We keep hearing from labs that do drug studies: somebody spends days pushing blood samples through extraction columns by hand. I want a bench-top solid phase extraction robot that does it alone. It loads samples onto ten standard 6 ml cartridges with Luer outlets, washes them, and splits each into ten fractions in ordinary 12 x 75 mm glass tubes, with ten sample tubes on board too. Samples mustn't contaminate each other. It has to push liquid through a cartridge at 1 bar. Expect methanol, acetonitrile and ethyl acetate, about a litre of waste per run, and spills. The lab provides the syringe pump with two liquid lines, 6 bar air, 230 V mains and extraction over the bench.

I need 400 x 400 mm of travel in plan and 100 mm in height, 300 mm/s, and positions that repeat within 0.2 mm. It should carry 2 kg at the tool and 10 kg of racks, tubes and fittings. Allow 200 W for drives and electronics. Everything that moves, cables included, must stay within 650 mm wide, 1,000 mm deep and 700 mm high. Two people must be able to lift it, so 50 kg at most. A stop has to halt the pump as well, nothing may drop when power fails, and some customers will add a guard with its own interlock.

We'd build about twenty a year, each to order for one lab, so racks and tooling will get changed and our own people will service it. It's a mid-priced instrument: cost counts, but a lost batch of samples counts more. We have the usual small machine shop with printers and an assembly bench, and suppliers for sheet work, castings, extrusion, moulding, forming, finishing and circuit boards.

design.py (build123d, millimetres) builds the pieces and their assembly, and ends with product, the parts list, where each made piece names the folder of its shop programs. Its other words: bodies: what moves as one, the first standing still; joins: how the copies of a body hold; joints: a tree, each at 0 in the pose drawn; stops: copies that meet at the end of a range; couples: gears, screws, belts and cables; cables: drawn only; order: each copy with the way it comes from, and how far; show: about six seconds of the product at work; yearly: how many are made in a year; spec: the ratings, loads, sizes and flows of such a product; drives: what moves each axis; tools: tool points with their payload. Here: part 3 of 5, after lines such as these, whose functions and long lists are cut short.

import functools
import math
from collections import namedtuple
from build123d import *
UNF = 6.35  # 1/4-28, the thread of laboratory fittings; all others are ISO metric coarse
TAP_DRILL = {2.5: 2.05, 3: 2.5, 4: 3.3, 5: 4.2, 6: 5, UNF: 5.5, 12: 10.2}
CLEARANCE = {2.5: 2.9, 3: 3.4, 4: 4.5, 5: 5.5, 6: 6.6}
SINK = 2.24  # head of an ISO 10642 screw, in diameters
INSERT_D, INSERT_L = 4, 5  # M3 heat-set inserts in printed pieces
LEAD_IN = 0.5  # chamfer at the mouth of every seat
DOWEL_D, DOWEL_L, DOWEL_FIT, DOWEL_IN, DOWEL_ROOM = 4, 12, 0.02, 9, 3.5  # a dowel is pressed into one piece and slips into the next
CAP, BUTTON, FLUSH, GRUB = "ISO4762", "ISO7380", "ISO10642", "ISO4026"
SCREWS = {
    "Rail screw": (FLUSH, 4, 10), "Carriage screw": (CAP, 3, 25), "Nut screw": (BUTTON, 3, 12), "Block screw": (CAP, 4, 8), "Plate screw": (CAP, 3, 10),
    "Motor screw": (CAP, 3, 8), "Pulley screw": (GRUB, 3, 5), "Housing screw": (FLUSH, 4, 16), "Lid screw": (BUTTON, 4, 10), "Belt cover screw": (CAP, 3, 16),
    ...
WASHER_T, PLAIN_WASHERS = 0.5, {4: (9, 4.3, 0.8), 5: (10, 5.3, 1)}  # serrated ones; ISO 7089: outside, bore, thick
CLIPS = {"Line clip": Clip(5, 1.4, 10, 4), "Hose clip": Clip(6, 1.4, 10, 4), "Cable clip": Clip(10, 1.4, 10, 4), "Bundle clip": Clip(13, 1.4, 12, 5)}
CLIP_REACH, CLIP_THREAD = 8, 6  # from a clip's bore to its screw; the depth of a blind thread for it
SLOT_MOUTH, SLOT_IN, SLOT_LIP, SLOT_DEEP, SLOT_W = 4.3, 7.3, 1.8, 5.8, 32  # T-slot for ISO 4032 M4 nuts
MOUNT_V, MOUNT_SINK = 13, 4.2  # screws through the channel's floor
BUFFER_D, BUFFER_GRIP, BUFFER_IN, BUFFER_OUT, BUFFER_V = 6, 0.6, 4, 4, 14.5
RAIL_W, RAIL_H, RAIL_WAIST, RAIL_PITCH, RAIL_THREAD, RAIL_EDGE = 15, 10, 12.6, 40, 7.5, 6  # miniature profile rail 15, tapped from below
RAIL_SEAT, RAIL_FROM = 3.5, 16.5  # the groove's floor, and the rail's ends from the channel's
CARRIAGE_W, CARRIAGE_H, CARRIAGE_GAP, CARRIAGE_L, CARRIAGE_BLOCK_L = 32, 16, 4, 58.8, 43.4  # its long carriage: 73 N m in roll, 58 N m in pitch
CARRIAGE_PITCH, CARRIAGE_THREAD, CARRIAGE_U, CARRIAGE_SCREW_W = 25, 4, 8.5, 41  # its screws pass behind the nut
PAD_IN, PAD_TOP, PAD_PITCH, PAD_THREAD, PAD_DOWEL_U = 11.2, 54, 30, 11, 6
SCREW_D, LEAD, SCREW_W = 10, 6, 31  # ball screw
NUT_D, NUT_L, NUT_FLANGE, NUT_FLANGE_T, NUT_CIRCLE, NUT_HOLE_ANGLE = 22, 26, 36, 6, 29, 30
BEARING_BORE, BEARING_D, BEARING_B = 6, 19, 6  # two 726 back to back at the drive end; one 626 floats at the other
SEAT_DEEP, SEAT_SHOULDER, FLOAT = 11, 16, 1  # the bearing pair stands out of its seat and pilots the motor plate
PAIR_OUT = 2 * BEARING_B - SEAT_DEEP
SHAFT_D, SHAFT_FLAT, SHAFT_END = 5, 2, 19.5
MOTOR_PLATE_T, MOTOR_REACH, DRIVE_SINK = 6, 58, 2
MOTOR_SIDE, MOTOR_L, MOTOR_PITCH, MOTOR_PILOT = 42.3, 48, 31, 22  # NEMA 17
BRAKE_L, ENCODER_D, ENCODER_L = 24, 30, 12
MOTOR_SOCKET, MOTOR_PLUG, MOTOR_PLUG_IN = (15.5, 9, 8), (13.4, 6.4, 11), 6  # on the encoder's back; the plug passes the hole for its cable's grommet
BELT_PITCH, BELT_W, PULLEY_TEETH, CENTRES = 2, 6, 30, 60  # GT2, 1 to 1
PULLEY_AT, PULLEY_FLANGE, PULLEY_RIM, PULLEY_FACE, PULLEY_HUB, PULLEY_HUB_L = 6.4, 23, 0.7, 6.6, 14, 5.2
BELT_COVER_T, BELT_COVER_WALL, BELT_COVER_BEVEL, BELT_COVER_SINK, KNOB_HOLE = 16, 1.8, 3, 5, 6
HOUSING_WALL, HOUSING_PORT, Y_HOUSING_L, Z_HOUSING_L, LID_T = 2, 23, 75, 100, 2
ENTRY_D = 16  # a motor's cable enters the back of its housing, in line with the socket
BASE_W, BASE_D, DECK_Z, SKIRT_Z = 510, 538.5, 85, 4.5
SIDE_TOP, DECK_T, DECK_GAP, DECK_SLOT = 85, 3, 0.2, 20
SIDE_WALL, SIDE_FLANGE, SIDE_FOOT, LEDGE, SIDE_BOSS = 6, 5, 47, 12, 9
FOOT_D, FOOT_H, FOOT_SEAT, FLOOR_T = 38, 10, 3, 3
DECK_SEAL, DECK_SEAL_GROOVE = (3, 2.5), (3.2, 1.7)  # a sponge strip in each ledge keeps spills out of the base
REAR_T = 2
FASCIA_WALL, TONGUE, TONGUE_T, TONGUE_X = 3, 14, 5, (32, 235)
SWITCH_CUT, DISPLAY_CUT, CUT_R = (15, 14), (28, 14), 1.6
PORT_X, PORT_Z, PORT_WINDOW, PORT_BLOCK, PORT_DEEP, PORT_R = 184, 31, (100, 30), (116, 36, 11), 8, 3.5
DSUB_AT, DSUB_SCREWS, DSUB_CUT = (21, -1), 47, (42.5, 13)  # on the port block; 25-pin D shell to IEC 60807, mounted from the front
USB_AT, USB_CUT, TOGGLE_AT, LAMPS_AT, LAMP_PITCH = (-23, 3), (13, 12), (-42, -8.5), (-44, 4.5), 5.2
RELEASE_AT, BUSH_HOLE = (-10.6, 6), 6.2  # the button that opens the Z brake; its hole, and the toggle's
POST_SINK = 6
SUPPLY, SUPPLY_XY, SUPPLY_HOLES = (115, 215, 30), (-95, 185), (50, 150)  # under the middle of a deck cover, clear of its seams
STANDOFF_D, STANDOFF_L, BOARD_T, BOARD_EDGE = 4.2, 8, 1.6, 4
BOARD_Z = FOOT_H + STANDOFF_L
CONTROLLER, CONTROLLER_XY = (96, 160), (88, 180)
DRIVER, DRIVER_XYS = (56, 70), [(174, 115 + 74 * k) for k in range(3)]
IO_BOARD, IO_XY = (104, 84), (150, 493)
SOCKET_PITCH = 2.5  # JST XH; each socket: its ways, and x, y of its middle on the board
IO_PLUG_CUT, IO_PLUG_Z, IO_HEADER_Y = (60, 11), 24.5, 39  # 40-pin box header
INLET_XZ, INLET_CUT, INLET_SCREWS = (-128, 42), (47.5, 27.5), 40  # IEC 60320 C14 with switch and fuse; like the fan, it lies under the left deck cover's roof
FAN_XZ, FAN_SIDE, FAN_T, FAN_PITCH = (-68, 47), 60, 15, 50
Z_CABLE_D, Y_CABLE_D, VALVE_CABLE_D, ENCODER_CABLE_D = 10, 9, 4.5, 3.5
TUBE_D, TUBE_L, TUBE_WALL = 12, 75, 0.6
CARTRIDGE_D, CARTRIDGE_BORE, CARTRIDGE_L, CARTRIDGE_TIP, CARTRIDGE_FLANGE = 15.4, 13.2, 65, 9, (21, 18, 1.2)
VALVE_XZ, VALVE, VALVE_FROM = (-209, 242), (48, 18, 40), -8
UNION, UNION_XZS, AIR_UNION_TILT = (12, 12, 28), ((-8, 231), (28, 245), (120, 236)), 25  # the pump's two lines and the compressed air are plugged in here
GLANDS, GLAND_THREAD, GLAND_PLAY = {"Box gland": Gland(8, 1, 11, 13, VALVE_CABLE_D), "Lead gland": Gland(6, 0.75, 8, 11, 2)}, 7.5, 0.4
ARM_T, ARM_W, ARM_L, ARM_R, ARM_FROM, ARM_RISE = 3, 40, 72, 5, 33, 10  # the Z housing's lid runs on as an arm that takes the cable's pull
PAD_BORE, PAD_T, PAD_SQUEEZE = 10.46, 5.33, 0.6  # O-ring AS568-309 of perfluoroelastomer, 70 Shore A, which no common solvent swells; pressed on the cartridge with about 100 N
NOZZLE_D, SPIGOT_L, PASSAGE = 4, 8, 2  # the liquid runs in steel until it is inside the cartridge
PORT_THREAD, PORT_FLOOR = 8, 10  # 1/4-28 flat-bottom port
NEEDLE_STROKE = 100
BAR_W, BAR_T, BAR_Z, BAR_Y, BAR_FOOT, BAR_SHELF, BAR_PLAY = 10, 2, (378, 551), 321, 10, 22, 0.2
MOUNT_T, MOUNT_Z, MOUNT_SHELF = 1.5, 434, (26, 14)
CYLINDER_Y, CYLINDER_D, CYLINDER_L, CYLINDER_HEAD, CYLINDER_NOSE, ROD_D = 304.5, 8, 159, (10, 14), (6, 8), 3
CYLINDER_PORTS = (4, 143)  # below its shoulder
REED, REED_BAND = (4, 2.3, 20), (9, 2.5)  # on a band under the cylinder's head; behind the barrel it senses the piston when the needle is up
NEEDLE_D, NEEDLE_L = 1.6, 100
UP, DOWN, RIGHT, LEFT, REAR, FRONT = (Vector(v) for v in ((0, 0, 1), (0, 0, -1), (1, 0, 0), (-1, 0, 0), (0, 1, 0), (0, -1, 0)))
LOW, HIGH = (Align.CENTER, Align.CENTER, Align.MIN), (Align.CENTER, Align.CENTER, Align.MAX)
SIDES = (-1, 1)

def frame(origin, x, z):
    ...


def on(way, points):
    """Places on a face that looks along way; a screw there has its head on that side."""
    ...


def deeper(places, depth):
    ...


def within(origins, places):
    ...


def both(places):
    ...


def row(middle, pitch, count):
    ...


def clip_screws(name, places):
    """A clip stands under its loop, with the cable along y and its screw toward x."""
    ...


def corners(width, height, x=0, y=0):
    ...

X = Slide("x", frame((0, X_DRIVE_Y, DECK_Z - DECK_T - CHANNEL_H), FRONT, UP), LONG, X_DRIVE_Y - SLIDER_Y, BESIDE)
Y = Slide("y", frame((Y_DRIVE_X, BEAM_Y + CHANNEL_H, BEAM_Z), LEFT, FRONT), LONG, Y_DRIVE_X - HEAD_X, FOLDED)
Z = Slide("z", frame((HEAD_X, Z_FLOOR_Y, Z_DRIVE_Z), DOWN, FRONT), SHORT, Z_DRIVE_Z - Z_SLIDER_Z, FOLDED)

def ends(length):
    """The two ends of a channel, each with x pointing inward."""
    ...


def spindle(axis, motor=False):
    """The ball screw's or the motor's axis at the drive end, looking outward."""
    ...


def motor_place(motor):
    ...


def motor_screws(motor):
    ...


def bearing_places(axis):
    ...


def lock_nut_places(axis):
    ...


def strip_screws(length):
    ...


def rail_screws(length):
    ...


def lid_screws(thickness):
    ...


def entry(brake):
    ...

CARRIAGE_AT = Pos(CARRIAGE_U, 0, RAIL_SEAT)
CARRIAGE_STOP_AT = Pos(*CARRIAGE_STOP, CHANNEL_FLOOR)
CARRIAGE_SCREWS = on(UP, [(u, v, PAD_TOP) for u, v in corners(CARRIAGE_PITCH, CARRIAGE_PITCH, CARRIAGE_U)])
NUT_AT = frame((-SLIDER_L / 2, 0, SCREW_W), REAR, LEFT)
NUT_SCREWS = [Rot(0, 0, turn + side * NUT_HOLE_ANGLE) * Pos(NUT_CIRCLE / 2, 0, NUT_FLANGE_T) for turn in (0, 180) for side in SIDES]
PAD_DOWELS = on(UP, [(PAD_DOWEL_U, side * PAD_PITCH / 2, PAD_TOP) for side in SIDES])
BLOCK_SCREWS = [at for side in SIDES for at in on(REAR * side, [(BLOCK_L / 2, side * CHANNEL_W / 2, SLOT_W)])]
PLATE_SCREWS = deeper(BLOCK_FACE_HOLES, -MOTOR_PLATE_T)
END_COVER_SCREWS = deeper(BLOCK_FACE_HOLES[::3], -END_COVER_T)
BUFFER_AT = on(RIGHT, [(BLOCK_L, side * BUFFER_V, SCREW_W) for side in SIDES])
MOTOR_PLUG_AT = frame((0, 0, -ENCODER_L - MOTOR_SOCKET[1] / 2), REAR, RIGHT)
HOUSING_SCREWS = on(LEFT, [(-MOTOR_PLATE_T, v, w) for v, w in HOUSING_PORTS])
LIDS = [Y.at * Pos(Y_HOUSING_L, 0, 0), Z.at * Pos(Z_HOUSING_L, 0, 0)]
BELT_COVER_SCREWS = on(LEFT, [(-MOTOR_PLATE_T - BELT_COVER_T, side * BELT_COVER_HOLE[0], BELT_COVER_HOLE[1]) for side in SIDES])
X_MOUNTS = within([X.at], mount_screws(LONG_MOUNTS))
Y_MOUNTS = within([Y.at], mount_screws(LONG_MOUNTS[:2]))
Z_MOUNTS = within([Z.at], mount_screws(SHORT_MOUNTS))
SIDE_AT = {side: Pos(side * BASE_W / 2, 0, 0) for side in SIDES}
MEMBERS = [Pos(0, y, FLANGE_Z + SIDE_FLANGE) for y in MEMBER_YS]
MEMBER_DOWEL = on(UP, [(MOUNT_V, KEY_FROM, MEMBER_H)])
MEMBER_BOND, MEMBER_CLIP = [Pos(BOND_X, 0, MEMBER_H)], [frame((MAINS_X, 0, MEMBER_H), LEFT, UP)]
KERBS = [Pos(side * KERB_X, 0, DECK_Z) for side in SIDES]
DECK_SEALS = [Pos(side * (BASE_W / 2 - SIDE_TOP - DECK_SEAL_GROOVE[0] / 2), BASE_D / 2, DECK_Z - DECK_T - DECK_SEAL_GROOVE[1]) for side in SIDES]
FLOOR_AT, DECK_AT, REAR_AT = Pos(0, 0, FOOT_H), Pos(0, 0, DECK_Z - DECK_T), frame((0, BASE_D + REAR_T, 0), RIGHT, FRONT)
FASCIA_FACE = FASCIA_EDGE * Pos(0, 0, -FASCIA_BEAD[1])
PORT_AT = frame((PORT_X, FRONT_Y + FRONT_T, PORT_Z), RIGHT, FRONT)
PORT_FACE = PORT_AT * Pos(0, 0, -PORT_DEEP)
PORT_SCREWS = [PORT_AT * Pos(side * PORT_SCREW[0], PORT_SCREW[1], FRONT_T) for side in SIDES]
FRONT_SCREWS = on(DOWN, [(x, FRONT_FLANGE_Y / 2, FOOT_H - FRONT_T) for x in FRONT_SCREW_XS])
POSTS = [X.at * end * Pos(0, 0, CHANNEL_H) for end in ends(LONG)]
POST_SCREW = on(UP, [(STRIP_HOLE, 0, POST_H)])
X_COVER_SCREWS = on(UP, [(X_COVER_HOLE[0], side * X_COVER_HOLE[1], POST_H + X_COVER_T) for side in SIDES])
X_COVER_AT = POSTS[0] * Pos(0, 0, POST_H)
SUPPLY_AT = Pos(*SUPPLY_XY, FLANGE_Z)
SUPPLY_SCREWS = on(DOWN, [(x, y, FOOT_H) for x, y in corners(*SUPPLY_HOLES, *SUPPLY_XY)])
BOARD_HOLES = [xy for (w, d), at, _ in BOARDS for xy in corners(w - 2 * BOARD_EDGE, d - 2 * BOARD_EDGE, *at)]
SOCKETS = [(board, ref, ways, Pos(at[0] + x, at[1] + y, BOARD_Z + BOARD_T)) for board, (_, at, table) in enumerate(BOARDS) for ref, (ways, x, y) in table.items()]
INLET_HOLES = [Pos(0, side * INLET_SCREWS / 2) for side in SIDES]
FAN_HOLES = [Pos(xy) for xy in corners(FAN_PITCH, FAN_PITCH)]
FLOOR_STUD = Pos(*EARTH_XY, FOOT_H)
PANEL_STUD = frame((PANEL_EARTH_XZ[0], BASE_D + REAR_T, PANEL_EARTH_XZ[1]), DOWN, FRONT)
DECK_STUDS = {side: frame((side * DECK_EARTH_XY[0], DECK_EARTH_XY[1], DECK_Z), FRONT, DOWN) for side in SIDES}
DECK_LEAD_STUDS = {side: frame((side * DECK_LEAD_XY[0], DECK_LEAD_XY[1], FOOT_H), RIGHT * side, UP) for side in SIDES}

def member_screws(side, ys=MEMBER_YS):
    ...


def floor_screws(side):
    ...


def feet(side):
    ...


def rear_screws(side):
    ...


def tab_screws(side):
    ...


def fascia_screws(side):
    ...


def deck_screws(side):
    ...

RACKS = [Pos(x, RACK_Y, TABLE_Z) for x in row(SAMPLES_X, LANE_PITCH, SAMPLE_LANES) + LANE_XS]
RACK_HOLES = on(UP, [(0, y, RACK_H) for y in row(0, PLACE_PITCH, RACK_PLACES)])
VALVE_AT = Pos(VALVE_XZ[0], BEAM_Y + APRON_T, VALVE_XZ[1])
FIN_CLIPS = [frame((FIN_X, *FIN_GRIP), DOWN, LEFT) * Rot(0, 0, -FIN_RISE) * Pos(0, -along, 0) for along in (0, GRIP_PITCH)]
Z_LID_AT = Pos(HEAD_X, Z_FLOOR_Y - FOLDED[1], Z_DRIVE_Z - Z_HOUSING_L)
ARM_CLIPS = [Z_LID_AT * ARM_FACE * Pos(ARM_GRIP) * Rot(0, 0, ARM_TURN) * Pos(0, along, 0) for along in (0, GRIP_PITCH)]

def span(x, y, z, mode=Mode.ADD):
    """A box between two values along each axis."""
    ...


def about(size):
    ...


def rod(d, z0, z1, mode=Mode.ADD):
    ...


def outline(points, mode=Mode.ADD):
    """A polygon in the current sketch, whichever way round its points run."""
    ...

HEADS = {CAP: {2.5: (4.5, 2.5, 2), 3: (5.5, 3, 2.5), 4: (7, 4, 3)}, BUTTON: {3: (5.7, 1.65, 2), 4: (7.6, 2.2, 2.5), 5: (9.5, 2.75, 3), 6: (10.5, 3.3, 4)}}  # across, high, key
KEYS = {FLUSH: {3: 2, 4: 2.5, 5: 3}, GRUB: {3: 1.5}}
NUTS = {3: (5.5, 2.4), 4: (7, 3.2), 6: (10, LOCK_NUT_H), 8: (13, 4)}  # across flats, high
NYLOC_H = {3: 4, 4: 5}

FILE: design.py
DOME_NUT = (6, 3.6)  # high, thread
BEARING_RING = 10.2
RAIL_TRACK, TRACK_PLAY = (4.5, 5.8, 6.8, 8), 0.15  # heights at which the rail's waist begins and ends; the balls fill the play
MOTOR_CORNER, MOTOR_BOSS, MOTOR_THREAD, ROTOR = 4.5, 2, 4.5, (26, 28)
MOTOR_PLUG_KEY, MOTOR_PLUG_LATCH = (1.6, 0.6), (3, 0.4, 2)
DISC_D, DISC_AT, LINING_D, LINING_AT = 22, 6, 32, 6
PITCH_R = PULLEY_TEETH * BELT_PITCH / (2 * math.pi)
BELT_BACK, BELT_LAND, BELT_TOOTH = 0.376, 0.254, ((0.216, 0.706), (0.481, 0.471), (0.68, 0))  # GT2
GROOVE_DEEP, GROOVE_TOP, GROOVE_FLOOR = 0.75, 1.3, 1.12
PULLEY_L = 2 * PULLEY_RIM + PULLEY_FACE + PULLEY_HUB_L
PULLEY_SCREW = on(REAR, [(0, PULLEY_HUB / 2, PULLEY_L - PULLEY_HUB_L / 2)])
SUPPLY_STEP, SUPPLY_TERMINAL_H, SUPPLY_TERMINALS = 17, 15, row(0, 9.5, 9)  # L, N, earth, three minus, three plus
TERMINAL_COVER_T, TERMINAL_COVER_GAP = 1.5, 4  # the leads pass under its skirt
INLET_T, INLET_PLAY, INLET_DEEP, INLET_TAB, INLET_TABS = 3, 0.4, 24, 8, ((-14, -4), (-14, 4), (12, 0))  # switched L and N, earth
BOOT_Z, BOOT_WALL, BOOT_STRETCH, MAINS_LEAD_D = (-48, -REAR_T), 2, 1.8, 2.5
RING_T, RING_REACH, FLOOR_STUD_L, PANEL_STUD_L = 0.75, 17, 16, 10
SOCKET, PLUG_TOP = (5.75, 7, 0.8), 9.8  # deep, high, wall
POWER_SOCKET, POWER_LOCK, POWER_PLUG_TOP = (7.9, (-4.8, 2), 3.2), (5.5, 3.7, 10.9), 16.5
BEZEL_T, SNAP_DEEP, SNAP_PINS = 2, 14, 4
STOP_RISE, STOP_HEAD, STOP_DEEP = 20, (29, 10), 20
DSUB_FLANGE, DSUB_SHELL, DSUB_REAR, JACK_H, HOOD, HOOD_NOSE = (53, 12.5, 0.8), (38.4, 7.9, 6), (41.3, 10.7, 8), 5, (41, 15, 44), (24, 14)
THUMB_HEAD, THUMB_L = (11, 8), 25
SORBENT_H = 9
FEED_X, FEED_DROP, FEED_ANGLE, FEED_TURN, FEED_L = 4, 67, 45, 30, 28  # the valve's brass air inlet
VALVE_PORT_XS, VALVE_PORT_Z, VALVE_BOSS, COIL_PLUG = (2, 14), -6, (9, 3), (35, 10, 4)
FITTING_D, FITTING_H = 8, 15
CYLINDER_BORE, PISTON_L, BARB_D, BARB_OUT, ELBOW, HEAD_HOLES = 6, 6, 2.5, 10, 5.5, (3.3, 11, 2)
ELBOW_Y = -(CYLINDER_HEAD[0] + ELBOW) / 2
ROD_TOP = BAR_Z[1] + DOME_NUT[1] - 0.6 - MOUNT_Z
NEEDLE_HUB, NEEDLE_THREAD = (5, 10), 5.5
UNION_FOOT, VALVE_THREAD, DRAIN_THREAD = 4.5, 11, 12.7
BUNDLE_D = CLIPS["Bundle clip"].bore
GUARD_THREAD, GUARD_FLANGE, GUARD_NUT_H, GUARD_PINS, M12_DEEP = (16, 1.5, 15), (19, 4), 3, 4, 9
M12_THREAD, M12_RING, M12_BODY, M12_L = 8.5, (20, 14), 19, 55
RELEASE_HEAD, RELEASE_BUSH, RELEASE_PINS = (7, 2), 10, 4
TERMINAL, TERMINAL_SEAT, TERMINAL_POLES = (48, 17, 13), 4, (20, 13, 6, -6, -13, -20)


def hexagon(across, z0, z1, mode=Mode.ADD):
    with BuildSketch(Plane.XY.offset(z0)) as section:
        RegularPolygon(across / 2, 6, major_radius=False)
    extrude(section.sketch, amount=z1 - z0, mode=mode)


def slab(width, height, radius, z0, z1, mode=Mode.ADD):
    with BuildSketch(Plane.XY.offset(z0)) as section:
        RectangleRounded(width, height, radius)
    extrude(section.sketch, amount=z1 - z0, mode=mode)


def make_screw(name):
    kind, d, length = SCREWS[name]
    with BuildPart() as screw:
        rod(d, -length, 0)
        chamfer(screw.edges().group_by(Axis.Z)[0], 0.1 * d)
        if kind in KEYS:
            if kind == FLUSH:
                Cone(d / 2, SINK * d / 2, (SINK - 1) * d / 2, align=HIGH)
            hexagon(KEYS[kind][d], -d / 2, 0, Mode.SUBTRACT)
        else:
            across, high, key = HEADS[kind][d]
            rod(across, 0, high)
            fillet(screw.edges().group_by(Axis.Z)[-1], 0.1 * d if kind == CAP else 0.85 * high)
            hexagon(key, 0.4 * high, high, Mode.SUBTRACT)
    return screw.part


def make_nut(d):
    across, high = NUTS[d]
    with BuildPart() as nut:
        hexagon(across, 0, high)
        Hole(d / 2)
    return nut.part


def make_nyloc(d):
    across, high = NUTS[d]
    with BuildPart() as nut:
        rod(0.95 * across, 0, NYLOC_H[d])
        fillet(nut.edges().group_by(Axis.Z)[-1], 0.15 * d)
        hexagon(across, 0, high)
        Hole(d / 2)
    return nut.part


def make_lock_washer():
    with BuildPart() as washer:
        with BuildSketch():
            Circle(8 / 2)
            with PolarLocations(8 / 2, 11):
                Rectangle(2, 0.4, mode=Mode.SUBTRACT)
            Circle(4.3 / 2, mode=Mode.SUBTRACT)
        extrude(amount=WASHER_T)
    return washer.part


def make_dome_nut():
    across, (high, thread) = NUTS[3][0], DOME_NUT
    with BuildPart() as nut:
        rod(across - 0.3, 0, high)
        fillet(nut.edges().group_by(Axis.Z)[-1], across / 2 - 0.3)
        hexagon(across, 0, NUTS[3][1])
        rod(3, 0, thread, Mode.SUBTRACT)
    return nut.part


def make_sleeve(outside, bore, length):
    with BuildPart() as sleeve:
        rod(outside, 0, length)
        if bore:
            Hole(bore / 2)
    return sleeve.part


def make_insert():
    with BuildPart() as insert:
        rod(INSERT_D, -INSERT_L, 0)
        Hole(3 / 2)
    return insert.part


def make_outer_ring():
    with BuildPart() as ring:
        rod(BEARING_D, 0, BEARING_B)
        Hole(BEARING_RING / 2 + 0.05)
        for z in (0, BEARING_B):
            rod((BEARING_D + BEARING_RING) / 2, z - 0.3, z + 0.3, Mode.SUBTRACT)
    return ring.part


def rail_section(play=0):
    edge, waist, (low, waist_low, waist_high, high) = RAIL_W / 2 + play, RAIL_WAIST / 2 + play, RAIL_TRACK
    half = [(edge, 0), (edge, low), (waist, waist_low), (waist, waist_high), (edge, high), (edge, RAIL_H + play - LEAD_IN), (edge - LEAD_IN, RAIL_H + play)]
    with BuildSketch(Plane.YZ) as section:
        outline(half + [(-v, w) for v, w in half[::-1]])
    return section.sketch


def make_rail(length):
    section = rail_section()
    with BuildPart() as rail:
        extrude(section.moved(Pos(RAIL_FROM, 0, 0)), amount=length - 2 * RAIL_FROM)
        with Locations(*rail_screws(length)):
            Cylinder(4 / 2, RAIL_THREAD, align=HIGH, mode=Mode.SUBTRACT)
    return rail.part


def make_carriage():
    """A steel block between two end caps, which turn the balls and wipe the rail."""
    section = rail_section(TRACK_PLAY)
    with BuildPart() as carriage:
        span(about(CARRIAGE_BLOCK_L), about(CARRIAGE_W), (CARRIAGE_GAP, CARRIAGE_H))
        chamfer(carriage.edges().filter_by(Axis.X).group_by(Axis.Z)[-1], 0.3)
        span(about(CARRIAGE_L), about(CARRIAGE_W - 1), (CARRIAGE_GAP, CARRIAGE_H - 0.6))
        extrude(section, amount=CARRIAGE_L, both=True, mode=Mode.SUBTRACT)
        with Locations(*[(*xy, CARRIAGE_H) for xy in corners(CARRIAGE_PITCH, CARRIAGE_PITCH)]):
            Cylinder(3 / 2, CARRIAGE_THREAD, align=HIGH, mode=Mode.SUBTRACT)
    return carriage.part


def make_ball_screw(length):
    with BuildPart() as screw:
        rod(SCREW_D, SEAT_DEEP - FLOAT - length, -SEAT_DEEP)
        rod(BEARING_BORE, FLOAT / 2 - length, PULLEY_AT - FLOAT)
        rod(SHAFT_D, 0, SHAFT_END)
        span(about(SHAFT_D), (SHAFT_FLAT, SHAFT_D), (PULLEY_AT, SHAFT_END), Mode.SUBTRACT)
        span(about(1), about(SHAFT_D), (SHAFT_END - 1.2, SHAFT_END), Mode.SUBTRACT)
    return screw.part


def make_ball_nut():
    with BuildPart() as nut:
        rod(NUT_FLANGE, 0, NUT_FLANGE_T)
        span(about(NUT_FLANGE), about(NUT_D), (0, NUT_FLANGE_T), Mode.INTERSECT)
        rod(NUT_D - 0.03, NUT_FLANGE_T - NUT_L, 0)
        Hole(SCREW_D / 2)
        with Locations(*NUT_SCREWS):
            Hole(CLEARANCE[3] / 2, NUT_FLANGE_T)
    return nut.part


def motor_frame(length):
    with BuildPart() as block:
        Box(MOTOR_SIDE, MOTOR_SIDE, length, align=HIGH)
        chamfer(block.edges().filter_by(Axis.Z), MOTOR_CORNER)
    return block.part


def make_motor():
    with BuildPart() as motor:
        add(motor_frame(MOTOR_L))
        rod(MOTOR_PILOT, 0, MOTOR_BOSS)
        Hole(SHAFT_D / 2 + 0.04)
        rod(ROTOR[0] + 0.4, -(MOTOR_L + ROTOR[1]) / 2 - 0.1, -(MOTOR_L - ROTOR[1]) / 2 + 0.1, Mode.SUBTRACT)
        with Locations(*corners(MOTOR_PITCH, MOTOR_PITCH)):
            Hole(3 / 2, MOTOR_THREAD)
    return motor.part


def make_rotor(brake):
    with BuildPart() as rotor:
        rod(SHAFT_D, -MOTOR_L - brake - DISC_AT - 2, SHAFT_END)
        rod(ROTOR[0], -(MOTOR_L + ROTOR[1]) / 2, -(MOTOR_L - ROTOR[1]) / 2)
        span(about(SHAFT_D), (SHAFT_FLAT, SHAFT_D), (PULLEY_AT, SHAFT_END), Mode.SUBTRACT)
    return rotor.part


def make_brake():
    with BuildPart() as brake:
        add(motor_frame(BRAKE_L))
        Hole(SHAFT_D / 2 + 0.5)
        rod(LINING_D + 1, -LINING_AT - 0.2, -LINING_AT + 3.2, Mode.SUBTRACT)
    return brake.part


def make_encoder():
    """On its back is the socket for the windings, the encoder and the brake."""
    (key, key_out), (latch, _, latch_l), side = MOTOR_PLUG_KEY, MOTOR_PLUG_LATCH, MOTOR_PLUG[1] / 2
    with BuildPart() as socket:
        Box(*MOTOR_SOCKET, align=HIGH)
        span(about(MOTOR_PLUG[0]), about(MOTOR_PLUG[1]), (-MOTOR_PLUG_IN, 0), Mode.SUBTRACT)
        span(about(key + 0.2), (0, side + key_out + 0.1), (-MOTOR_PLUG_IN, 0), Mode.SUBTRACT)
        span(about(latch + 0.4), (-MOTOR_SOCKET[1], 0), (0.5 - MOTOR_PLUG_IN, 1 + latch_l - MOTOR_PLUG_IN), Mode.SUBTRACT)
    with BuildPart() as encoder:
        rod(ENCODER_D, -ENCODER_L, 0)
        rod(DISC_D + 2, 2 - ENCODER_L, 0, Mode.SUBTRACT)
        add(socket.part.moved(MOTOR_PLUG_AT))
    return encoder.part


def make_motor_plug():
    (key, key_out), (latch, latch_out, latch_l), side, nose = MOTOR_PLUG_KEY, MOTOR_PLUG_LATCH, MOTOR_PLUG[1] / 2 - 0.05, -MOTOR_PLUG_IN
    with BuildPart() as plug:
        span(about(MOTOR_PLUG[0] - 0.1), (-side, side), (nose, nose + MOTOR_PLUG[2]))
        span(about(key), (0, side + key_out), (nose, 0))
        with BuildSketch(Plane.YZ):
            outline([(-side, nose + 0.9), (-side, nose + 0.9 + latch_l), (-side - latch_out, nose + 0.9 + latch_l)])
        extrude(amount=latch / 2, both=True)
        span(about(latch + 2), (0.8 - side, 1.6 - side), (nose, nose + MOTOR_PLUG[2] - 2), Mode.SUBTRACT)  # the latch stands on a tongue
    return plug.part


def make_pulley(flanges=2):
    outside = PITCH_R - BELT_LAND
    with BuildSketch() as groove:
        outline([(0.3, GROOVE_TOP / 2), (-GROOVE_DEEP, GROOVE_FLOOR / 2), (-GROOVE_DEEP, -GROOVE_FLOOR / 2), (0.3, -GROOVE_TOP / 2)])
    with BuildPart() as pulley:
        with BuildSketch(Plane.XY.offset(PULLEY_RIM)):
            Circle(outside)
            with PolarLocations(outside, PULLEY_TEETH):
                add(groove.sketch, mode=Mode.SUBTRACT)
        extrude(amount=PULLEY_FACE)
        for z in (0, PULLEY_RIM + PULLEY_FACE)[:flanges]:
            rod(PULLEY_FLANGE, z, z + PULLEY_RIM)
        rod(PULLEY_HUB, 0, PULLEY_L)
        Hole(SHAFT_D / 2 + 0.01)
        with Locations(*PULLEY_SCREW):
            Hole(3 / 2, PULLEY_HUB / 2)
    return pulley.part


def on_belt(along, out):
    """The point that lies so far along the belt's pitch line, and so far outside it."""
    lap, along = divmod(along, CENTRES + math.pi * PITCH_R)
    wrap = max(along - CENTRES, 0) / PITCH_R
    x, y = min(along, CENTRES) + (PITCH_R + out) * math.sin(wrap), (PITCH_R + out) * math.cos(wrap)
    return (CENTRES - x, -y) if lap else (x, y)


def make_belt():
    half = [(along, -BELT_LAND - deep) for along, deep in BELT_TOOTH]
    tooth = [(-along, out) for along, out in half[::-1]] + half
    with BuildPart() as belt:
        with BuildSketch():
            SlotCenterPoint((CENTRES / 2, 0), (0, 0), 2 * (PITCH_R + BELT_BACK))
            outline([on_belt((k + 0.5) * BELT_PITCH + along, out) for k in range(PULLEY_TEETH + 2 * CENTRES // BELT_PITCH) for along, out in tooth], Mode.SUBTRACT)
        extrude(amount=BELT_W / 2, both=True)
    return belt.part


def make_relief(cable_d):
    """A grommet that is moulded on its cable, so that the wall takes a pull."""
    hole, lip = ENTRY_D, 1.5
    with BuildPart() as relief:
        rod(hole + 2 * lip, -HOUSING_WALL - 1.5, 1.5)
        fillet(relief.edges().filter_by(GeomType.CIRCLE), 0.7)
        rod(hole + 3 * lip, -HOUSING_WALL, 0, Mode.SUBTRACT)
        rod(hole, -HOUSING_WALL, 0)
        Hole(cable_d / 2)
    return relief.part


def make_foot():
    with BuildPart() as foot:
        Cone(FOOT_D / 2, FOOT_D / 2 - 2, FOOT_H, align=LOW)
        with Locations((0, 0, FOOT_H)):
            CounterBoreHole(CLEARANCE[5] / 2, 5.5, FOOT_H - FOOT_SEAT)
    return foot.part


def make_power_supply():
    width, length, high = SUPPLY
    with BuildPart() as supply:
        Box(*SUPPLY, align=LOW)
        span(about(width - 2), (length / 2 - SUPPLY_STEP, length / 2), (SUPPLY_TERMINAL_H - 2, high), Mode.SUBTRACT)
        with Locations(*[(x, (length - SUPPLY_STEP) / 2, SUPPLY_TERMINAL_H) for x in SUPPLY_TERMINALS]):
            Cylinder(3.2, 2, align=HIGH)
        with Locations(*[(x, -SUPPLY_STEP / 2, high) for x in row(0, 8, 12)]):
            Box(3, length - 3 * SUPPLY_STEP, 2, mode=Mode.SUBTRACT)
        with Locations(*corners(*SUPPLY_HOLES)):
            Cylinder(4 / 2, 4, align=LOW, mode=Mode.SUBTRACT)
    return supply.part


def make_terminal_cover():
    width, length, high = SUPPLY
    with BuildPart() as cover:
        span(about(width - 2), (length / 2 - SUPPLY_STEP, length / 2), (high - TERMINAL_COVER_T, high))
        span(about(width - 2), (length / 2 - TERMINAL_COVER_T, length / 2), (SUPPLY_TERMINAL_H + TERMINAL_COVER_GAP, high))
    return cover.part


def make_inlet_boot():
    """Is stretched over the inlet's back, and grips each of its leads."""
    width, high = (size - INLET_PLAY - BOOT_STRETCH for size in INLET_CUT)
    with BuildPart() as boot:
        slab(width + 2 * BOOT_WALL, high + 2 * BOOT_WALL, 2 + BOOT_WALL, *BOOT_Z)
        slab(width, high, 2, BOOT_Z[0] + BOOT_WALL, BOOT_Z[1], Mode.SUBTRACT)
        with Locations(*INLET_TABS):
            Hole(MAINS_LEAD_D / 2)
    return boot.part


def make_deck_seal():
    with BuildPart() as seal:
        Box(DECK_SEAL[0], BASE_D, DECK_SEAL[1], align=LOW)
    return seal.part


def make_mains_inlet():
    with BuildPart() as inlet:
        with BuildSketch():
            RectangleRounded(INLET_CUT[0] + 4, INLET_CUT[1] + 3.5, 2)
            SlotCenterToCenter(INLET_SCREWS, 10, rotation=90)
            with Locations(*INLET_HOLES):
                Circle(CLEARANCE[3] / 2, mode=Mode.SUBTRACT)
        extrude(amount=INLET_T)
        slab(INLET_CUT[0] - INLET_PLAY, INLET_CUT[1] - INLET_PLAY, 2, -INLET_DEEP, 0)
        with BuildSketch(Plane.XY.offset(INLET_T)):
            outline([(21.8, -12.3), (21.8, 12.3), (10.2, 12.3), (5.2, 7.3), (5.2, -7.3), (10.2, -12.3)])
            with Locations((15.5, -7), (15.5, 7), (11.5, 0)):
                Rectangle(4, 2, mode=Mode.SUBTRACT)
        extrude(amount=-16.5, mode=Mode.SUBTRACT)
        span((-20.5, -7.5), about(18), (INLET_T, INLET_T + 3))  # rocker
        span((-4, 3), about(23), (INLET_T, INLET_T + 0.8))  # fuse drawer
        with Locations(*[(x, y, -INLET_DEEP) for x, y in INLET_TABS]):
            Box(4.8, 0.8, INLET_TAB, align=HIGH)
    return inlet.part


def make_fan():
    with BuildPart() as fan:
        slab(FAN_SIDE, FAN_SIDE, 4, 0, FAN_T)
        Hole(FAN_SIDE / 2 - 1.5)
        rod(FAN_SIDE / 2, 0, 2.4)
        rod(3, 0, FAN_T - 3)
        with PolarLocations(FAN_SIDE * 0.36, 3, 30):
            Box(FAN_SIDE / 4 + 1, 3.5, 2.4, align=LOW)
        with Locations(*FAN_HOLES):
            Hole(CLEARANCE[4] / 2)
    return fan.part


def make_fan_rotor():
    with BuildPart() as rotor:
        rod(FAN_SIDE / 2, 2.8, FAN_T - 0.5)
        with Locations((0, 0, FAN_T / 2 + 1)):
            with PolarLocations(FAN_SIDE / 3 + 0.3, 7):
                Box(FAN_SIDE / 5 + 1.5, 12, 1, rotation=(45, 0, 0))
        rod(3.1, 0, FAN_T - 2.9, Mode.SUBTRACT)
    return rotor.part


def make_ring_terminal():
    with BuildPart() as terminal:
        rod(8, 0, RING_T)
        span((0, RING_REACH / 2), about(2.8), (0, RING_T))
        with Locations((RING_REACH - 5, 0, 2)):
            Cylinder(2, 10, rotation=(0, 90, 0))
        Hole(2.15)
    return terminal.part


def socket_length(ways):
    return (ways - 1) * SOCKET_PITCH + 4.9


def make_socket(ways):
    deep, high, wall = SOCKET
    with BuildPart() as socket:
        Box(socket_length(ways), deep, high, align=LOW)
        span(about(socket_length(ways) - 2 * wall), about(deep - 2 * wall), (2, high), Mode.SUBTRACT)
        span(about(1.5), (-deep / 2, 0), (3, high), Mode.SUBTRACT)  # keyway
    return socket.part


def make_plug(ways):
    deep, high, wall = SOCKET
    with BuildPart() as plug:
        span(about(socket_length(ways) - 2 * wall), about(deep - 2 * wall), (2, PLUG_TOP))
        span(about(1.3), (-deep / 2, 0), (3.2, PLUG_TOP))
    return plug.part


def make_power_socket():
    (width, ys, high), (lock, lock_y, lock_h) = POWER_SOCKET, POWER_LOCK
    with BuildPart() as socket:
        span(about(width), ys, (0, high))
        span(about(lock), (ys[1], lock_y), (0, lock_h))  # the wall that keys and locks the plug
    return socket.part


def make_power_plug():
    width, ys, high = POWER_SOCKET
    with BuildPart() as plug:
        span(about(width), ys, (high, POWER_PLUG_TOP))
    return plug.part

def make_io_header():
    with BuildPart() as header:
        span(about(IO_PLUG_CUT[0] - 1.6), (-5, 9), (0, IO_PLUG_CUT[1] - 2))
        span(about(IO_PLUG_CUT[0] - 4), (2.5, 9), (1.2, IO_PLUG_CUT[1] - 3.2), Mode.SUBTRACT)
    return header.part


def snap_in(cut, wall, bezel=1):
    """What a snap-in panel unit has: bezel, body, two barbs behind the wall, and its pins."""
    with BuildPart() as unit:
        slab(cut[0] + 2 * bezel, cut[1] + 2 * bezel, 0.5, 0, BEZEL_T)
        slab(cut[0] - 0.3, cut[1] - 0.3, CUT_R, -SNAP_DEEP, 0)
        with BuildSketch(Plane.XZ):
            for side in SIDES:
                outline([(side * (cut[0] / 2 - 0.2), -wall - 0.1), (side * (cut[0] / 2 + 0.4), -wall - 0.1), (side * (cut[0] / 2 - 0.2), -wall - 5)])
        extrude(amount=2, both=True)
        for side in SIDES:  # the barbs stand on tongues
            span((side * (cut[0] / 2 - 1), side * (cut[0] / 2 - 2)), about(6), (-SNAP_DEEP, -0.5), Mode.SUBTRACT)
        span(about(7), about(2.5), (-SNAP_DEEP - SNAP_PINS, -SNAP_DEEP))
    return unit.part


def make_program_switch():
    with BuildPart() as switch:
        add(snap_in(SWITCH_CUT, FASCIA_WALL))
        with Locations(*[(x, y, BEZEL_T) for x, y in corners(6.5, 10.5)]):
            Box(4.5, 2.5, 1.5, align=LOW)
        with Locations(*[(x, 0, BEZEL_T) for x in about(6.5)]):
            Box(4, 5, 0.6, align=HIGH, mode=Mode.SUBTRACT)
    return switch.part


def make_function_button():
    with BuildPart() as button:
        add(snap_in(SWITCH_CUT, FASCIA_WALL))
        span(about(12), about(12), (BEZEL_T / 2, BEZEL_T), Mode.SUBTRACT)
    return button.part


def make_function_key():
    with BuildPart() as key:
        slab(11.8, 11.8, 0.5, BEZEL_T / 2, BEZEL_T + 2)
        chamfer(key.edges().group_by(Axis.Z)[-1], 0.4)
    return key.part


def make_display():
    with BuildPart() as display:
        add(snap_in(DISPLAY_CUT, FASCIA_WALL))
        with Locations(*[(x, 2, BEZEL_T) for x in row(0, 6.5, 4)]):
            Box(5, 8, 0.3, align=HIGH, mode=Mode.SUBTRACT)
        with Locations(*[(x, -5, BEZEL_T) for x in row(0, 6.5, 4)]):
            Hole(1, 0.3)
    return display.part


def make_stop_button():
    with BuildPart() as body:
        rod(20, 0, 5)
        fillet(body.edges().group_by(Axis.Z)[-1], 1.2)
        rod(16, -10, 0)
        rod(14.5, -STOP_DEEP, 0)
        rod(13.2, 0, 5, Mode.SUBTRACT)
        with Locations(*[(x, y, -STOP_DEEP) for x, y in corners(6, 7)]):
            Box(2.8, 0.5, 6, align=HIGH)
    return body.part


def make_stop_head():
    with BuildPart() as head:
        rod(STOP_HEAD[0], STOP_RISE - STOP_HEAD[1], STOP_RISE)
        fillet(head.edges().group_by(Axis.Z)[-1], 0.7 * STOP_HEAD[1])
        fillet(head.edges().group_by(Axis.Z)[0], 1.5)
        rod(13.1, 4, STOP_RISE - 2)
    return head.part


def make_lamp():
    with BuildPart() as lamp:
        rod(3.8, 0, 1.6)
        fillet(lamp.edges().group_by(Axis.Z)[-1], 1.3)
        rod(2.9, -8, 0)
        with Locations(*[(0, 0, -z) for z in (0.4, 1.6)]):  # barbs
            Cone(2.9 / 2, 3.08 / 2, 1, align=HIGH)
    return lamp.part


def make_mode_switch():
    wall = PORT_BLOCK[2] - PORT_DEEP
    with BuildPart() as switch:
        span(about(13), about(8), (-wall - 10, -wall))
        span(about(10), about(0.8), (-wall - 15, -wall))
        rod(6, -wall, 5)
        with Locations(Location((0, 0, 4), (7, 0, 0))):
            Cone(1, 1.5, 10, align=LOW)
    return switch.part


def make_release_button():
    across, high = RELEASE_HEAD
    with BuildPart() as button:
        rod(across, 0, high)
        rod(0.7 * across, high, 2 * high)
        fillet(button.edges().group_by(Axis.Z)[-1], 0.8)
        rod(6, -RELEASE_BUSH, 0)
        with Locations(*[(x, 0, -RELEASE_BUSH) for x in about(2.5)]):
            Box(0.5, 2, RELEASE_PINS, align=HIGH)
    return button.part


def make_guard_socket():
    (d, _, tail), (across, face) = GUARD_THREAD, GUARD_FLANGE
    with BuildPart() as socket:
        hexagon(across, 0, face)
        rod(d, -tail, 0)
        rod(12, face - M12_DEEP, face, Mode.SUBTRACT)
        rod(8.4, -tail, face - 1.5)
        rod(6.5, -tail - GUARD_PINS, -tail)
    return socket.part


def make_guard_nut():
    with BuildPart() as nut:
        hexagon(GUARD_FLANGE[0], 0, GUARD_NUT_H)
        Hole(GUARD_THREAD[0] / 2)
    return nut.part


def make_guard_plug():
    with BuildPart() as plug:
        rod(M12_RING[0], M12_THREAD, M12_THREAD + M12_RING[1])
        rod(M12_BODY, M12_THREAD, M12_L)
        chamfer(plug.edges().group_by(Axis.Z)[-1], 4)
        rod(12, 0, M12_THREAD)
        rod(8.7, 0, M12_THREAD, Mode.SUBTRACT)
    return plug.part


def make_usb_socket():
    with BuildPart() as socket:
        add(snap_in(USB_CUT, PORT_BLOCK[2] - PORT_DEEP, 0.8))
        with BuildSketch(Plane.XY.offset(BEZEL_T)):  # USB type B
            outline([(-4.2, 3.9), (-4.2, -2.4), (-2.7, -3.9), (2.7, -3.9), (4.2, -2.4), (4.2, 3.9)])
            Rectangle(5.6, 3.2, mode=Mode.SUBTRACT)
        extrude(amount=-9, mode=Mode.SUBTRACT)
    return socket.part


def d_shell(play, z0, z1, mode=Mode.ADD):
    with BuildSketch(Plane.XY.offset(z0)) as section:
        Trapezoid(DSUB_SHELL[0] + 2 * play, DSUB_SHELL[1] + 2 * play, 80, rotation=180)
        fillet(section.vertices(), 2 + play)
    extrude(section.sketch, amount=z1 - z0, mode=mode)


def make_serial_socket():
    with BuildPart() as socket:
        slab(*DSUB_FLANGE[:2], 1, 0, DSUB_FLANGE[2])
        d_shell(0, 0, DSUB_SHELL[2])
        slab(*DSUB_REAR[:2], 2.5, -DSUB_REAR[2], 0)
        with Locations(*[(x, 0) for x in about(DSUB_SCREWS)]):
            Hole(CLEARANCE[3] / 2)
    return socket.part


def make_jack_screw():
    with BuildPart() as screw:
        hexagon(5, 0, JACK_H)
        rod(3, -4, 0)
        rod(3, 1, JACK_H, Mode.SUBTRACT)
    return screw.part


def make_serial_plug():
    seat, (width, thick, top), (nose, slant) = DSUB_FLANGE[2] + JACK_H, HOOD, HOOD_NOSE
    with BuildPart() as plug:
        with BuildSketch(Plane.XZ):
            half = [(width / 2, seat), (width / 2, top - slant), (nose / 2, top)]
            outline(half + [(-x, z) for x, z in half[::-1]])
        extrude(amount=thick / 2, both=True)
        chamfer(plug.edges(), 0.8)
        slab(*DSUB_FLANGE[:2], 1, seat, seat + 5)
        rod(10, top, top + 4)
        d_shell(0.6, DSUB_FLANGE[2] + 0.3, seat)
        d_shell(0.05, 0, DSUB_SHELL[2] + 0.1, Mode.SUBTRACT)
        with BuildSketch(Plane.XZ.offset(-thick / 2)):  # the hood's grip
            outline([(-11, top - slant), (11, top - slant), (7, top - 4), (-7, top - 4)])
        extrude(amount=0.6, mode=Mode.SUBTRACT)
        with Locations(*on(REAR, [(x, thick / 2 - 1.5, top - slant - 1) for x in about(width - 10)])):  # the sunk screws that hold its halves together
            Cylinder(2.4, 1.5, align=LOW, mode=Mode.SUBTRACT)
            Cylinder(1.9, 1.2, align=LOW)
            with Locations((0, 0, 0.6)):
                Box(2.4, 0.5, 1, align=LOW, mode=Mode.SUBTRACT)
                Box(0.5, 2.4, 1, align=LOW, mode=Mode.SUBTRACT)
        with Locations(*[(x, 0) for x in about(DSUB_SCREWS)]):
            Hole(CLEARANCE[3] / 2)
    return plug.part


def make_thumb_screw(d, length, across, high):
    with BuildPart() as screw:
        rod(across, 0, high)
        chamfer(screw.edges().filter_by(GeomType.CIRCLE), 0.06 * across)
        rod(d, -length, 0)
        hexagon(0.7 * d, high - 2, high, Mode.SUBTRACT)
    return screw.part


def make_host_plug():
    with BuildPart() as plug:
        with BuildSketch() as plan:
            outline([(-8, 0), (8, 0), (16, 14), (16, 38), (-16, 38), (-16, 14)])
            fillet(plan.vertices(), 2)
        extrude(amount=HOOD[1])
        span(about(17), (38, 44), (3.5, HOOD[1] - 3.5))
    return plug.part


def make_glass_tube():
    with BuildPart() as tube:
        with BuildSketch(Plane.XZ):
            SlotCenterPoint((0, TUBE_L), (0, TUBE_D / 2), TUBE_D)
            SlotCenterPoint((0, TUBE_L), (0, TUBE_D / 2), TUBE_D - 2 * TUBE_WALL, mode=Mode.SUBTRACT)
            Rectangle(TUBE_D, TUBE_L, align=Align.MIN, mode=Mode.INTERSECT)
        revolve(axis=Axis.Z)
    return tube.part


def make_cartridge():
    with BuildPart() as cartridge:
        rod(CARTRIDGE_D, -CARTRIDGE_L, 0)
        slab(*CARTRIDGE_FLANGE[:2], CARTRIDGE_FLANGE[1] / 2 - 1, 0, CARTRIDGE_FLANGE[2])
        with Locations((0, 0, -CARTRIDGE_L)):
            Cone(2, 2 + 0.03 * CARTRIDGE_TIP, CARTRIDGE_TIP, align=HIGH)  # 6% Luer taper
        rod(CARTRIDGE_BORE, 1 - CARTRIDGE_L, CARTRIDGE_FLANGE[2], Mode.SUBTRACT)
        Hole(1)
    return cartridge.part


def make_valve():
    width, deep, high = VALVE
    with BuildPart() as valve:
        span((VALVE_FROM, VALVE_FROM + width), (0, deep), about(high))
        chamfer(valve.edges().filter_by(Axis.Z), 1)
        with Locations(*on(UP, [(x, deep / 2, high / 2) for x in VALVE_PORT_XS]), *on(REAR, [(x, deep, VALVE_PORT_Z) for x in VALVE_PORT_XS])):  # exhaust throttles, and working ports
            Cylinder(VALVE_BOSS[0] / 2, VALVE_BOSS[1], align=LOW)
        with Locations(*on(FRONT, [(0, 0, 0)])):
            Hole(6 / 2, VALVE_THREAD)
        with Locations(*on(DOWN, [(FEED_X, deep / 2, -high / 2)])):
            Hole(6 / 2, 7)
    return valve.part


def make_coil_plug():
    with BuildPart() as plug:
        Box(COIL_PLUG[1], COIL_PLUG[1], COIL_PLUG[2], align=LOW)
        chamfer(plug.edges().group_by(Axis.Z)[-1], 0.5)
    return plug.part


FEED_ARM = Location((0, 0, -FEED_DROP), (0, FEED_ANGLE, 0))


def make_air_feed():
    with BuildPart() as feed:
        rod(6, 0, 5)
        hexagon(10, -6, 0)
        rod(8, -FEED_DROP, 0)
        with Locations((0, 0, -FEED_DROP)):
            Box(11, 11, 11, rotation=(0, FEED_ANGLE, 0))
        with Locations(FEED_ARM):
            Cylinder(4, FEED_L, align=LOW)
        with BuildSketch(*[Plane(FEED_ARM).offset(z) for z in (FEED_L - 17, FEED_L - 7)]):
            RegularPolygon(5.5, 6, major_radius=False)
        extrude(amount=6)
    return feed.part


def make_union(tube_d):
    width, deep, high = UNION
    with BuildPart() as union:
        span(about(width), about(high - 8), (0, deep))
        with Locations((0, 0, deep / 2)):
            Cylinder(tube_d / 2 + 2.5, high, rotation=(90, 0, 0))
            Cylinder(tube_d / 2, high, rotation=(90, 0, 0), mode=Mode.SUBTRACT)
        rod(4, -UNION_FOOT, 0)
    return union.part


def make_drain_barb():
    with BuildPart() as barb:
        hexagon(8, 0, 4)
        rod(UNF, -DRAIN_THREAD, 0)
        with Locations(*[(0, 0, z) for z in (4, 8, 12)]):
            Cone(2.4, 1.9, 4, align=LOW)
        Hole(1.25)
    return barb.part


def make_seal_fitting():
    with BuildPart() as fitting:
        hexagon(FITTING_D, 0.5, FITTING_H)
        rod(UNF, 1.5 - PORT_THREAD, 0.5)
        rod(TAP_DRILL[UNF] - 0.2, -PORT_FLOOR, 0)
        Hole(PASSAGE / 2)
    return fitting.part


def make_cylinder():
    (side, head), (nose, nose_l), (upper, lower) = CYLINDER_HEAD, CYLINDER_NOSE, CYLINDER_PORTS
    with BuildPart() as cylinder:
        span(about(side), about(side), (-head, 0))
        rod(nose, 0, nose_l)
        rod(CYLINDER_D, -CYLINDER_L, 0)
        rod(CYLINDER_D + 0.6, -lower - 5, -lower + 11)
        span(about(ELBOW), (-side / 2 - ELBOW, 0), (-upper - ELBOW / 2, -upper + ELBOW / 2))
        with Locations(*on(FRONT, [(k * HEAD_HOLES[0], -side / 2, -HEAD_HOLES[1]) for k in SIDES])):
            Cylinder(HEAD_HOLES[2] / 2, HEAD_HOLES[2], align=HIGH, mode=Mode.SUBTRACT)
        with Locations(*on(LEFT, [(0, ELBOW_Y, -upper)]), *on(RIGHT, [(0, -CYLINDER_D / 2 - 2, -lower)])):
            Cylinder(BARB_D / 2, BARB_OUT, align=LOW)
        span(about(3.5), (-CYLINDER_D, 0), (-lower - 1.75, -lower + 1.75))
        span(about(3), about(CYLINDER_D), (-CYLINDER_L, -lower - 8), Mode.SUBTRACT)  # rear clevis
        rod(CYLINDER_BORE, -head - PISTON_L - NEEDLE_STROKE, -head, Mode.SUBTRACT)
        rod(ROD_D + 0.06, -head, nose_l, Mode.SUBTRACT)
    return cylinder.part


def make_needle_switch():
    top = -CYLINDER_HEAD[1]
    with BuildPart() as switch:
        rod(REED_BAND[0], top - REED_BAND[1], top)
        span(about(REED[0]), (0, CYLINDER_D / 2 + REED[1]), (top - REED[2], top))
        rod(CYLINDER_D, top - REED[2], top, Mode.SUBTRACT)
    return switch.part


def make_piston_rod():
    with BuildPart() as piston:
        rod(ROD_D, -CYLINDER_HEAD[1], ROD_TOP)
        rod(CYLINDER_BORE - 0.06, -CYLINDER_HEAD[1] - PISTON_L, -CYLINDER_HEAD[1])
    return piston.part


def make_needle():
    with BuildPart() as needle:
        rod(NEEDLE_D, -NEEDLE_L, 0)
        rod(3, BAR_T - NEEDLE_THREAD, BAR_T)
        hexagon(NEEDLE_HUB[0], BAR_T, BAR_T + NEEDLE_HUB[1])
        Hole(NEEDLE_D / 4)
    return needle.part


def make_terminal_strip():
    with BuildPart() as strip:
        Box(*TERMINAL, align=LOW)
        span(about(6.5), about(TERMINAL[1]), (TERMINAL_SEAT, TERMINAL[2]), Mode.SUBTRACT)
        Hole(CLEARANCE[3] / 2)
        with Locations(*[(x, y, TERMINAL[2]) for x in TERMINAL_POLES for y in about(8)]):
            Hole(1.8, 3)
    return strip.part


def make_clip(name):
    bore, wall, wide, screw = CLIPS[name]
    reach = CLIP_REACH + bore / 2
    with BuildPart() as clip:
        span((0, reach + wide / 2), about(wide), (0, 2 * wall))
        fillet(clip.edges().filter_by(Axis.Z).group_by(Axis.X)[-1], 0.4 * wide)
        with BuildSketch(Plane.XZ):
            with Locations((0, bore / 2 + wall)):
                Circle(bore / 2 + wall)
        extrude(amount=wide / 2, both=True)
        with Locations((0, 0, bore / 2 + wall)):
            Cylinder(bore / 2, wide, rotation=(90, 0, 0), mode=Mode.SUBTRACT)
        with Locations((reach, 0)):
            Hole(CLEARANCE[screw] / 2)
    return clip.part


def make_gland(name):
    """Its cap squeezes a rubber ring on the cable."""
    size, _, across, high, cable_d = GLANDS[name]
    with BuildPart() as gland:
        rod(across - 0.5, 0, high)
        fillet(gland.edges().group_by(Axis.Z)[-1], 0.2 * across)
        hexagon(across, 0, 3)
        hexagon(across, 4, 0.7 * high)
        rod(size, -GLAND_THREAD, 0)
        Hole(cable_d / 2)
    return gland.part


def make_seal_pad():
    with BuildPart() as pad:
        Torus((PAD_BORE + PAD_T) / 2, PAD_T / 2, align=HIGH)
    return pad.part


def make_cable_tie():
    with BuildPart() as tie:
        rod(BUNDLE_D + 2, -1.25, 1.25)
        span((BUNDLE_D / 2 - 1, BUNDLE_D / 2 + 4.5), about(5), about(4.7))
        Hole(BUNDLE_D / 2)
    return tie.part


# ================================================================ where every copy stands, kit by kit
def variant(axis, name):
    """The short Z axis has some pieces of its own."""
    differ = ("Channel", "Rail", "Carriage", "Cover strip", "Ball screw", "Ball nut", "Motor", "Rotor", "Encoder", "Encoder disc", "Motor housing", "Housing lid")
    return f"Z {name.lower()}" if axis is Z and name in differ else f"X {name.lower()}" if axis is X and name == "Motor plate" else name


def relief(axis):
    return f"{axis.name.upper()} cable relief"


def axis_kits(axis):
    at, slider, screw, rotor = axis.at, axis.at * Pos(axis.slider, 0, 0), spindle(axis), spindle(axis, motor=True)
    blocks, brake, (*pair, floating) = within([at], ends(axis.length)), BRAKE_L if axis is Z else 0, bearing_places(axis)
    stator = at * motor_place(axis.motor) * Rot(0, 0, 0 if axis is X else 90)
    encoder, pulleys = stator * Pos(0, 0, -MOTOR_L - brake), [shaft * Pos(0, 0, PULLEY_AT) for shaft in (screw, rotor)]
    mounts = deeper({X: X_MOUNTS, Y: Y_MOUNTS, Z: Z_MOUNTS}[axis], MOUNT_SINK)
    fixed = {
        "Channel": [at], "Rail": [at * Pos(0, 0, RAIL_SEAT)], "Rail screw": within([at], rail_screws(axis.length)), "Cover strip": [at], "Bearing block": blocks,
        "Buffer": within(blocks, deeper(BUFFER_AT, BUFFER_IN)), "Block screw": within(blocks, deeper(BLOCK_SCREWS, SLOT_DEEP)),
        "Thrust outer ring": pair, "Bearing outer ring": [floating], "Shim": [screw * Pos(0, 0, PAIR_OUT)], "Motor plate": [at], "Plate screw": within([at], deeper(PLATE_SCREWS, DRIVE_SINK)),
        "Motor": [stator], "Encoder": [encoder], "Motor plug": [encoder * MOTOR_PLUG_AT], "Motor screw": within([at], deeper(motor_screws(axis.motor), DRIVE_SINK)),
        "Belt": [screw * Pos(0, 0, PULLEY_AT + PULLEY_RIM + PULLEY_FACE / 2)], "Channel screw": mounts, "Channel washer": deeper(mounts, WASHER_T), "Carriage stop": [at * CARRIAGE_STOP_AT],
    }
    if axis is not X:
        lid = LIDS[axis is Z]
        fixed |= {
            "Motor housing": [at], "Housing screw": within([at], HOUSING_SCREWS), relief(axis): within([at], entry(brake)),
            "Housing lid": [Z_LID_AT if axis is Z else lid], "Lid screw": within([lid], lid_screws(ARM_T if axis is Z else LID_T)),
            "Belt cover": [at], "Belt cover screw": within([at], deeper(BELT_COVER_SCREWS, BELT_COVER_SINK)),
            "End cover": blocks[1:], "End cover screw": within(blocks[1:], END_COVER_SCREWS), "Strip screw": within([at], strip_screws(axis.length)),
        }
    moving = {
        "Slider": [slider], "Carriage": [slider * CARRIAGE_AT], "Carriage screw": within([slider], deeper(CARRIAGE_SCREWS, PAD_TOP - CARRIAGE_SCREW_W)),
        "Dowel": within([slider], deeper(PAD_DOWELS, DOWEL_IN)), "Ball nut": [slider * NUT_AT], "Nut screw": within([slider * NUT_AT], NUT_SCREWS),
    }
    spindle_kit = {"Ball screw": [screw], "Thrust inner ring": pair, "Bearing inner ring": [floating], "Lock nut": lock_nut_places(axis), "Pulley": pulleys[:1], "Pulley screw": within(pulleys[:1], PULLEY_SCREW)}
    rotor_kit = {"Rotor": [rotor], "Encoder disc": [rotor * Pos(0, 0, -MOTOR_L - brake - DISC_AT)], "Motor pulley": pulleys[1:], "Pulley screw": within(pulleys[1:], PULLEY_SCREW)}
    if brake:
        fixed["Brake"], rotor_kit["Brake disc"] = [stator * Pos(0, 0, -MOTOR_L)], [rotor * Pos(0, 0, -MOTOR_L - LINING_AT)]
    kits = {"axis": fixed, "slider": moving, "screw": spindle_kit, "rotor": rotor_kit}
    return {f"{axis.name} {kit}": {variant(axis, name): places for name, places in table.items()} for kit, table in kits.items()}


def on_fascia(xy):
    return FASCIA_FACE * Pos(xy)


def clip_kit(clips):
    """Clips by name, each with a washer and a screw."""
    kit = dict(clips)
    for name, places in clips.items():
        clip, stem = CLIPS[name], name if name == "Bundle clip" else "Clip"
        seats = deeper(clip_screws(name, places), -2 * clip.wall)
        kit.setdefault(f"{stem} washer", []).extend(seats)
        kit.setdefault(f"{stem} screw", []).extend(deeper(seats, -PLAIN_WASHERS[clip.screw][2]))
    return kit


def gripped(name, at, sense=1, x=0, z=0):
    """A cable's way through a clip, so far from the middle of its loop."""
    clip = CLIPS[name]
    return [(at * Pos(x, sense * y, clip.wall + clip.bore / 2 + z)).position for y in about(clip.wide)]


def headings(points):
    return [(after - before).normalized() for before, after in zip(points[:1] + points, points[1:] + points[-1:])]


def earth_stack(stud, wall, *layers):
    """What goes on a stud, from the sheet up: each layer is a piece's name and its turn."""
    heights = {"Lock washer": WASHER_T, "Ring terminal": RING_T, "Earth nut": NUTS[4][1]}
    return [(name, stud * Pos(0, 0, wall + sum(heights[below] for below, _ in layers[:k])) * Rot(0, 0, turn)) for k, (name, turn) in enumerate(layers)]


# The inlet's earth lies under a nut of its own; the leads to the supply and the rear panel follow. Each deck cover has a long lead to a stud of its own in the floor.
FIRST_LEAD = ("Lock washer", 0), ("Ring terminal", 0), ("Earth nut", 0)
EARTH = {"floor": earth_stack(FLOOR_STUD, FLOOR_T, *FIRST_LEAD, ("Ring terminal", -90), ("Ring terminal", 45), ("Lock washer", 0), ("Earth nut", 0)), "panel": earth_stack(PANEL_STUD, REAR_T, *FIRST_LEAD),
         **{("deck", side): earth_stack(DECK_STUDS[side], DECK_T, *FIRST_LEAD) for side in SIDES}, **{("floor", side): earth_stack(DECK_LEAD_STUDS[side], FLOOR_T, *FIRST_LEAD) for side in SIDES}}
BONDS = within(MEMBERS, MEMBER_BOND)
RELEASE = PORT_FACE * Pos(RELEASE_AT)
DSUB = PORT_FACE * Pos(DSUB_AT)
HOST_PLUG_AT = Pos(240, 620, 0)
FEED_AT = VALVE_AT * Pos(FEED_X, VALVE[1] / 2, -VALVE[2] / 2) * Rot(0, 0, -FEED_TURN)
COIL_PLUG_AT = VALVE_AT * Pos(COIL_PLUG[0], VALVE[1] / 2, VALVE[2] / 2)
TUBE_PLACES = within(RACKS, RACK_HOLES)
WAYS = sorted({ways for _, _, ways, _ in SOCKETS})
RELIEFS = {"Z cable relief": Z_CABLE_D, "Y cable relief": Y_CABLE_D, "Valve cable relief": VALVE_CABLE_D}
# The Z cable's bow, as the cable lies by itself between its clips. Over the whole Y stroke it bends to no less than six diameters
BOW = (-222, 552, 363), (-229, 600, 377), (-236, 648, 389), (-228, 704, 407), (-208, 734, 423), (-176, 749, 439), (-139, 744, 453), (-98, 703, 463), (-81, 646, 458), (-80, 568, 442)
BUNDLE_SHIFT = (BUNDLE_D - Z_CABLE_D) / 2  # the tubes lie on the cable's outer side: on its left at the beam, on top at the head
ARCH = [*gripped("Bundle clip", FIN_CLIPS[1], -1, z=-BUNDLE_SHIFT), *map(Vector, BOW), *gripped("Bundle clip", ARM_CLIPS[1], -1, z=-BUNDLE_SHIFT)]
OUTER_SIDE = [LEFT + (UP - LEFT) * min(max(k - 2, 0) / 6, 1) for k in range(len(ARCH))]
ARCH_FRAMES = [frame(at, along.cross(out).cross(along), along) for at, along, out in zip(ARCH, headings(ARCH), OUTER_SIDE)]  # z along the cable, x outward
TIES = within([ARCH_FRAMES[k] for k in (2, 4, 5, 7, 8, 10)], [Pos(BUNDLE_SHIFT, 0, 0)])

KITS = {
    **axis_kits(X), **axis_kits(Y), **axis_kits(Z),
    "base": {
        "Left side": [SIDE_AT[-1]], "Right side": [SIDE_AT[1]], "Cross member": MEMBERS, "Dowel": within(MEMBERS[::2], deeper(MEMBER_DOWEL, DOWEL_IN)), "Member screw": both(member_screws), "Floor": [FLOOR_AT], "Floor screw": deeper(both(floor_screws), -WASHER_T),
        "Foot": both(feet), "Foot screw": deeper(both(feet), -FOOT_SEAT), "Rear panel": [REAR_AT], "Rear screw": both(rear_screws), "Fascia": [Location()],
        "Fascia screw": both(fascia_screws), "Left fascia cap": [SIDE_AT[-1]], "Right fascia cap": [SIDE_AT[1]], "Fascia cap screw": both(tab_screws),
        "Insert": deeper(both(tab_screws), SIDE_WALL),
        "Front panel": [Location()], "Front screw": FRONT_SCREWS, "Port block": [PORT_AT], "Port screw": PORT_SCREWS, "Left deck cover": [DECK_AT], "Right deck cover": [DECK_AT],
        "Deck seal": DECK_SEALS, "Kerb": KERBS, "Deck screw": both(deck_screws), "Cover post": POSTS, "Post screw": within(POSTS, deeper(POST_SCREW, POST_SINK)), "X cover": [X_COVER_AT], "X cover screw": within(POSTS, X_COVER_SCREWS),
        "Power supply": [SUPPLY_AT], "Terminal cover": [SUPPLY_AT], "Supply screw": SUPPLY_SCREWS, "Board standoff": [Pos(*xy, FOOT_H) for xy in BOARD_HOLES], "Board screw": [Pos(*xy, BOARD_Z + BOARD_T) for xy in BOARD_HOLES],
        "Controller board": [Pos(*CONTROLLER_XY, BOARD_Z)], "Driver board": [Pos(*xy, BOARD_Z) for xy in DRIVER_XYS], "IO board": [Pos(*IO_XY, BOARD_Z)],
        **{f"{half} {n}-way": [at for _, _, ways, at in SOCKETS if ways == n] for half in ("Socket", "Plug") for n in WAYS},
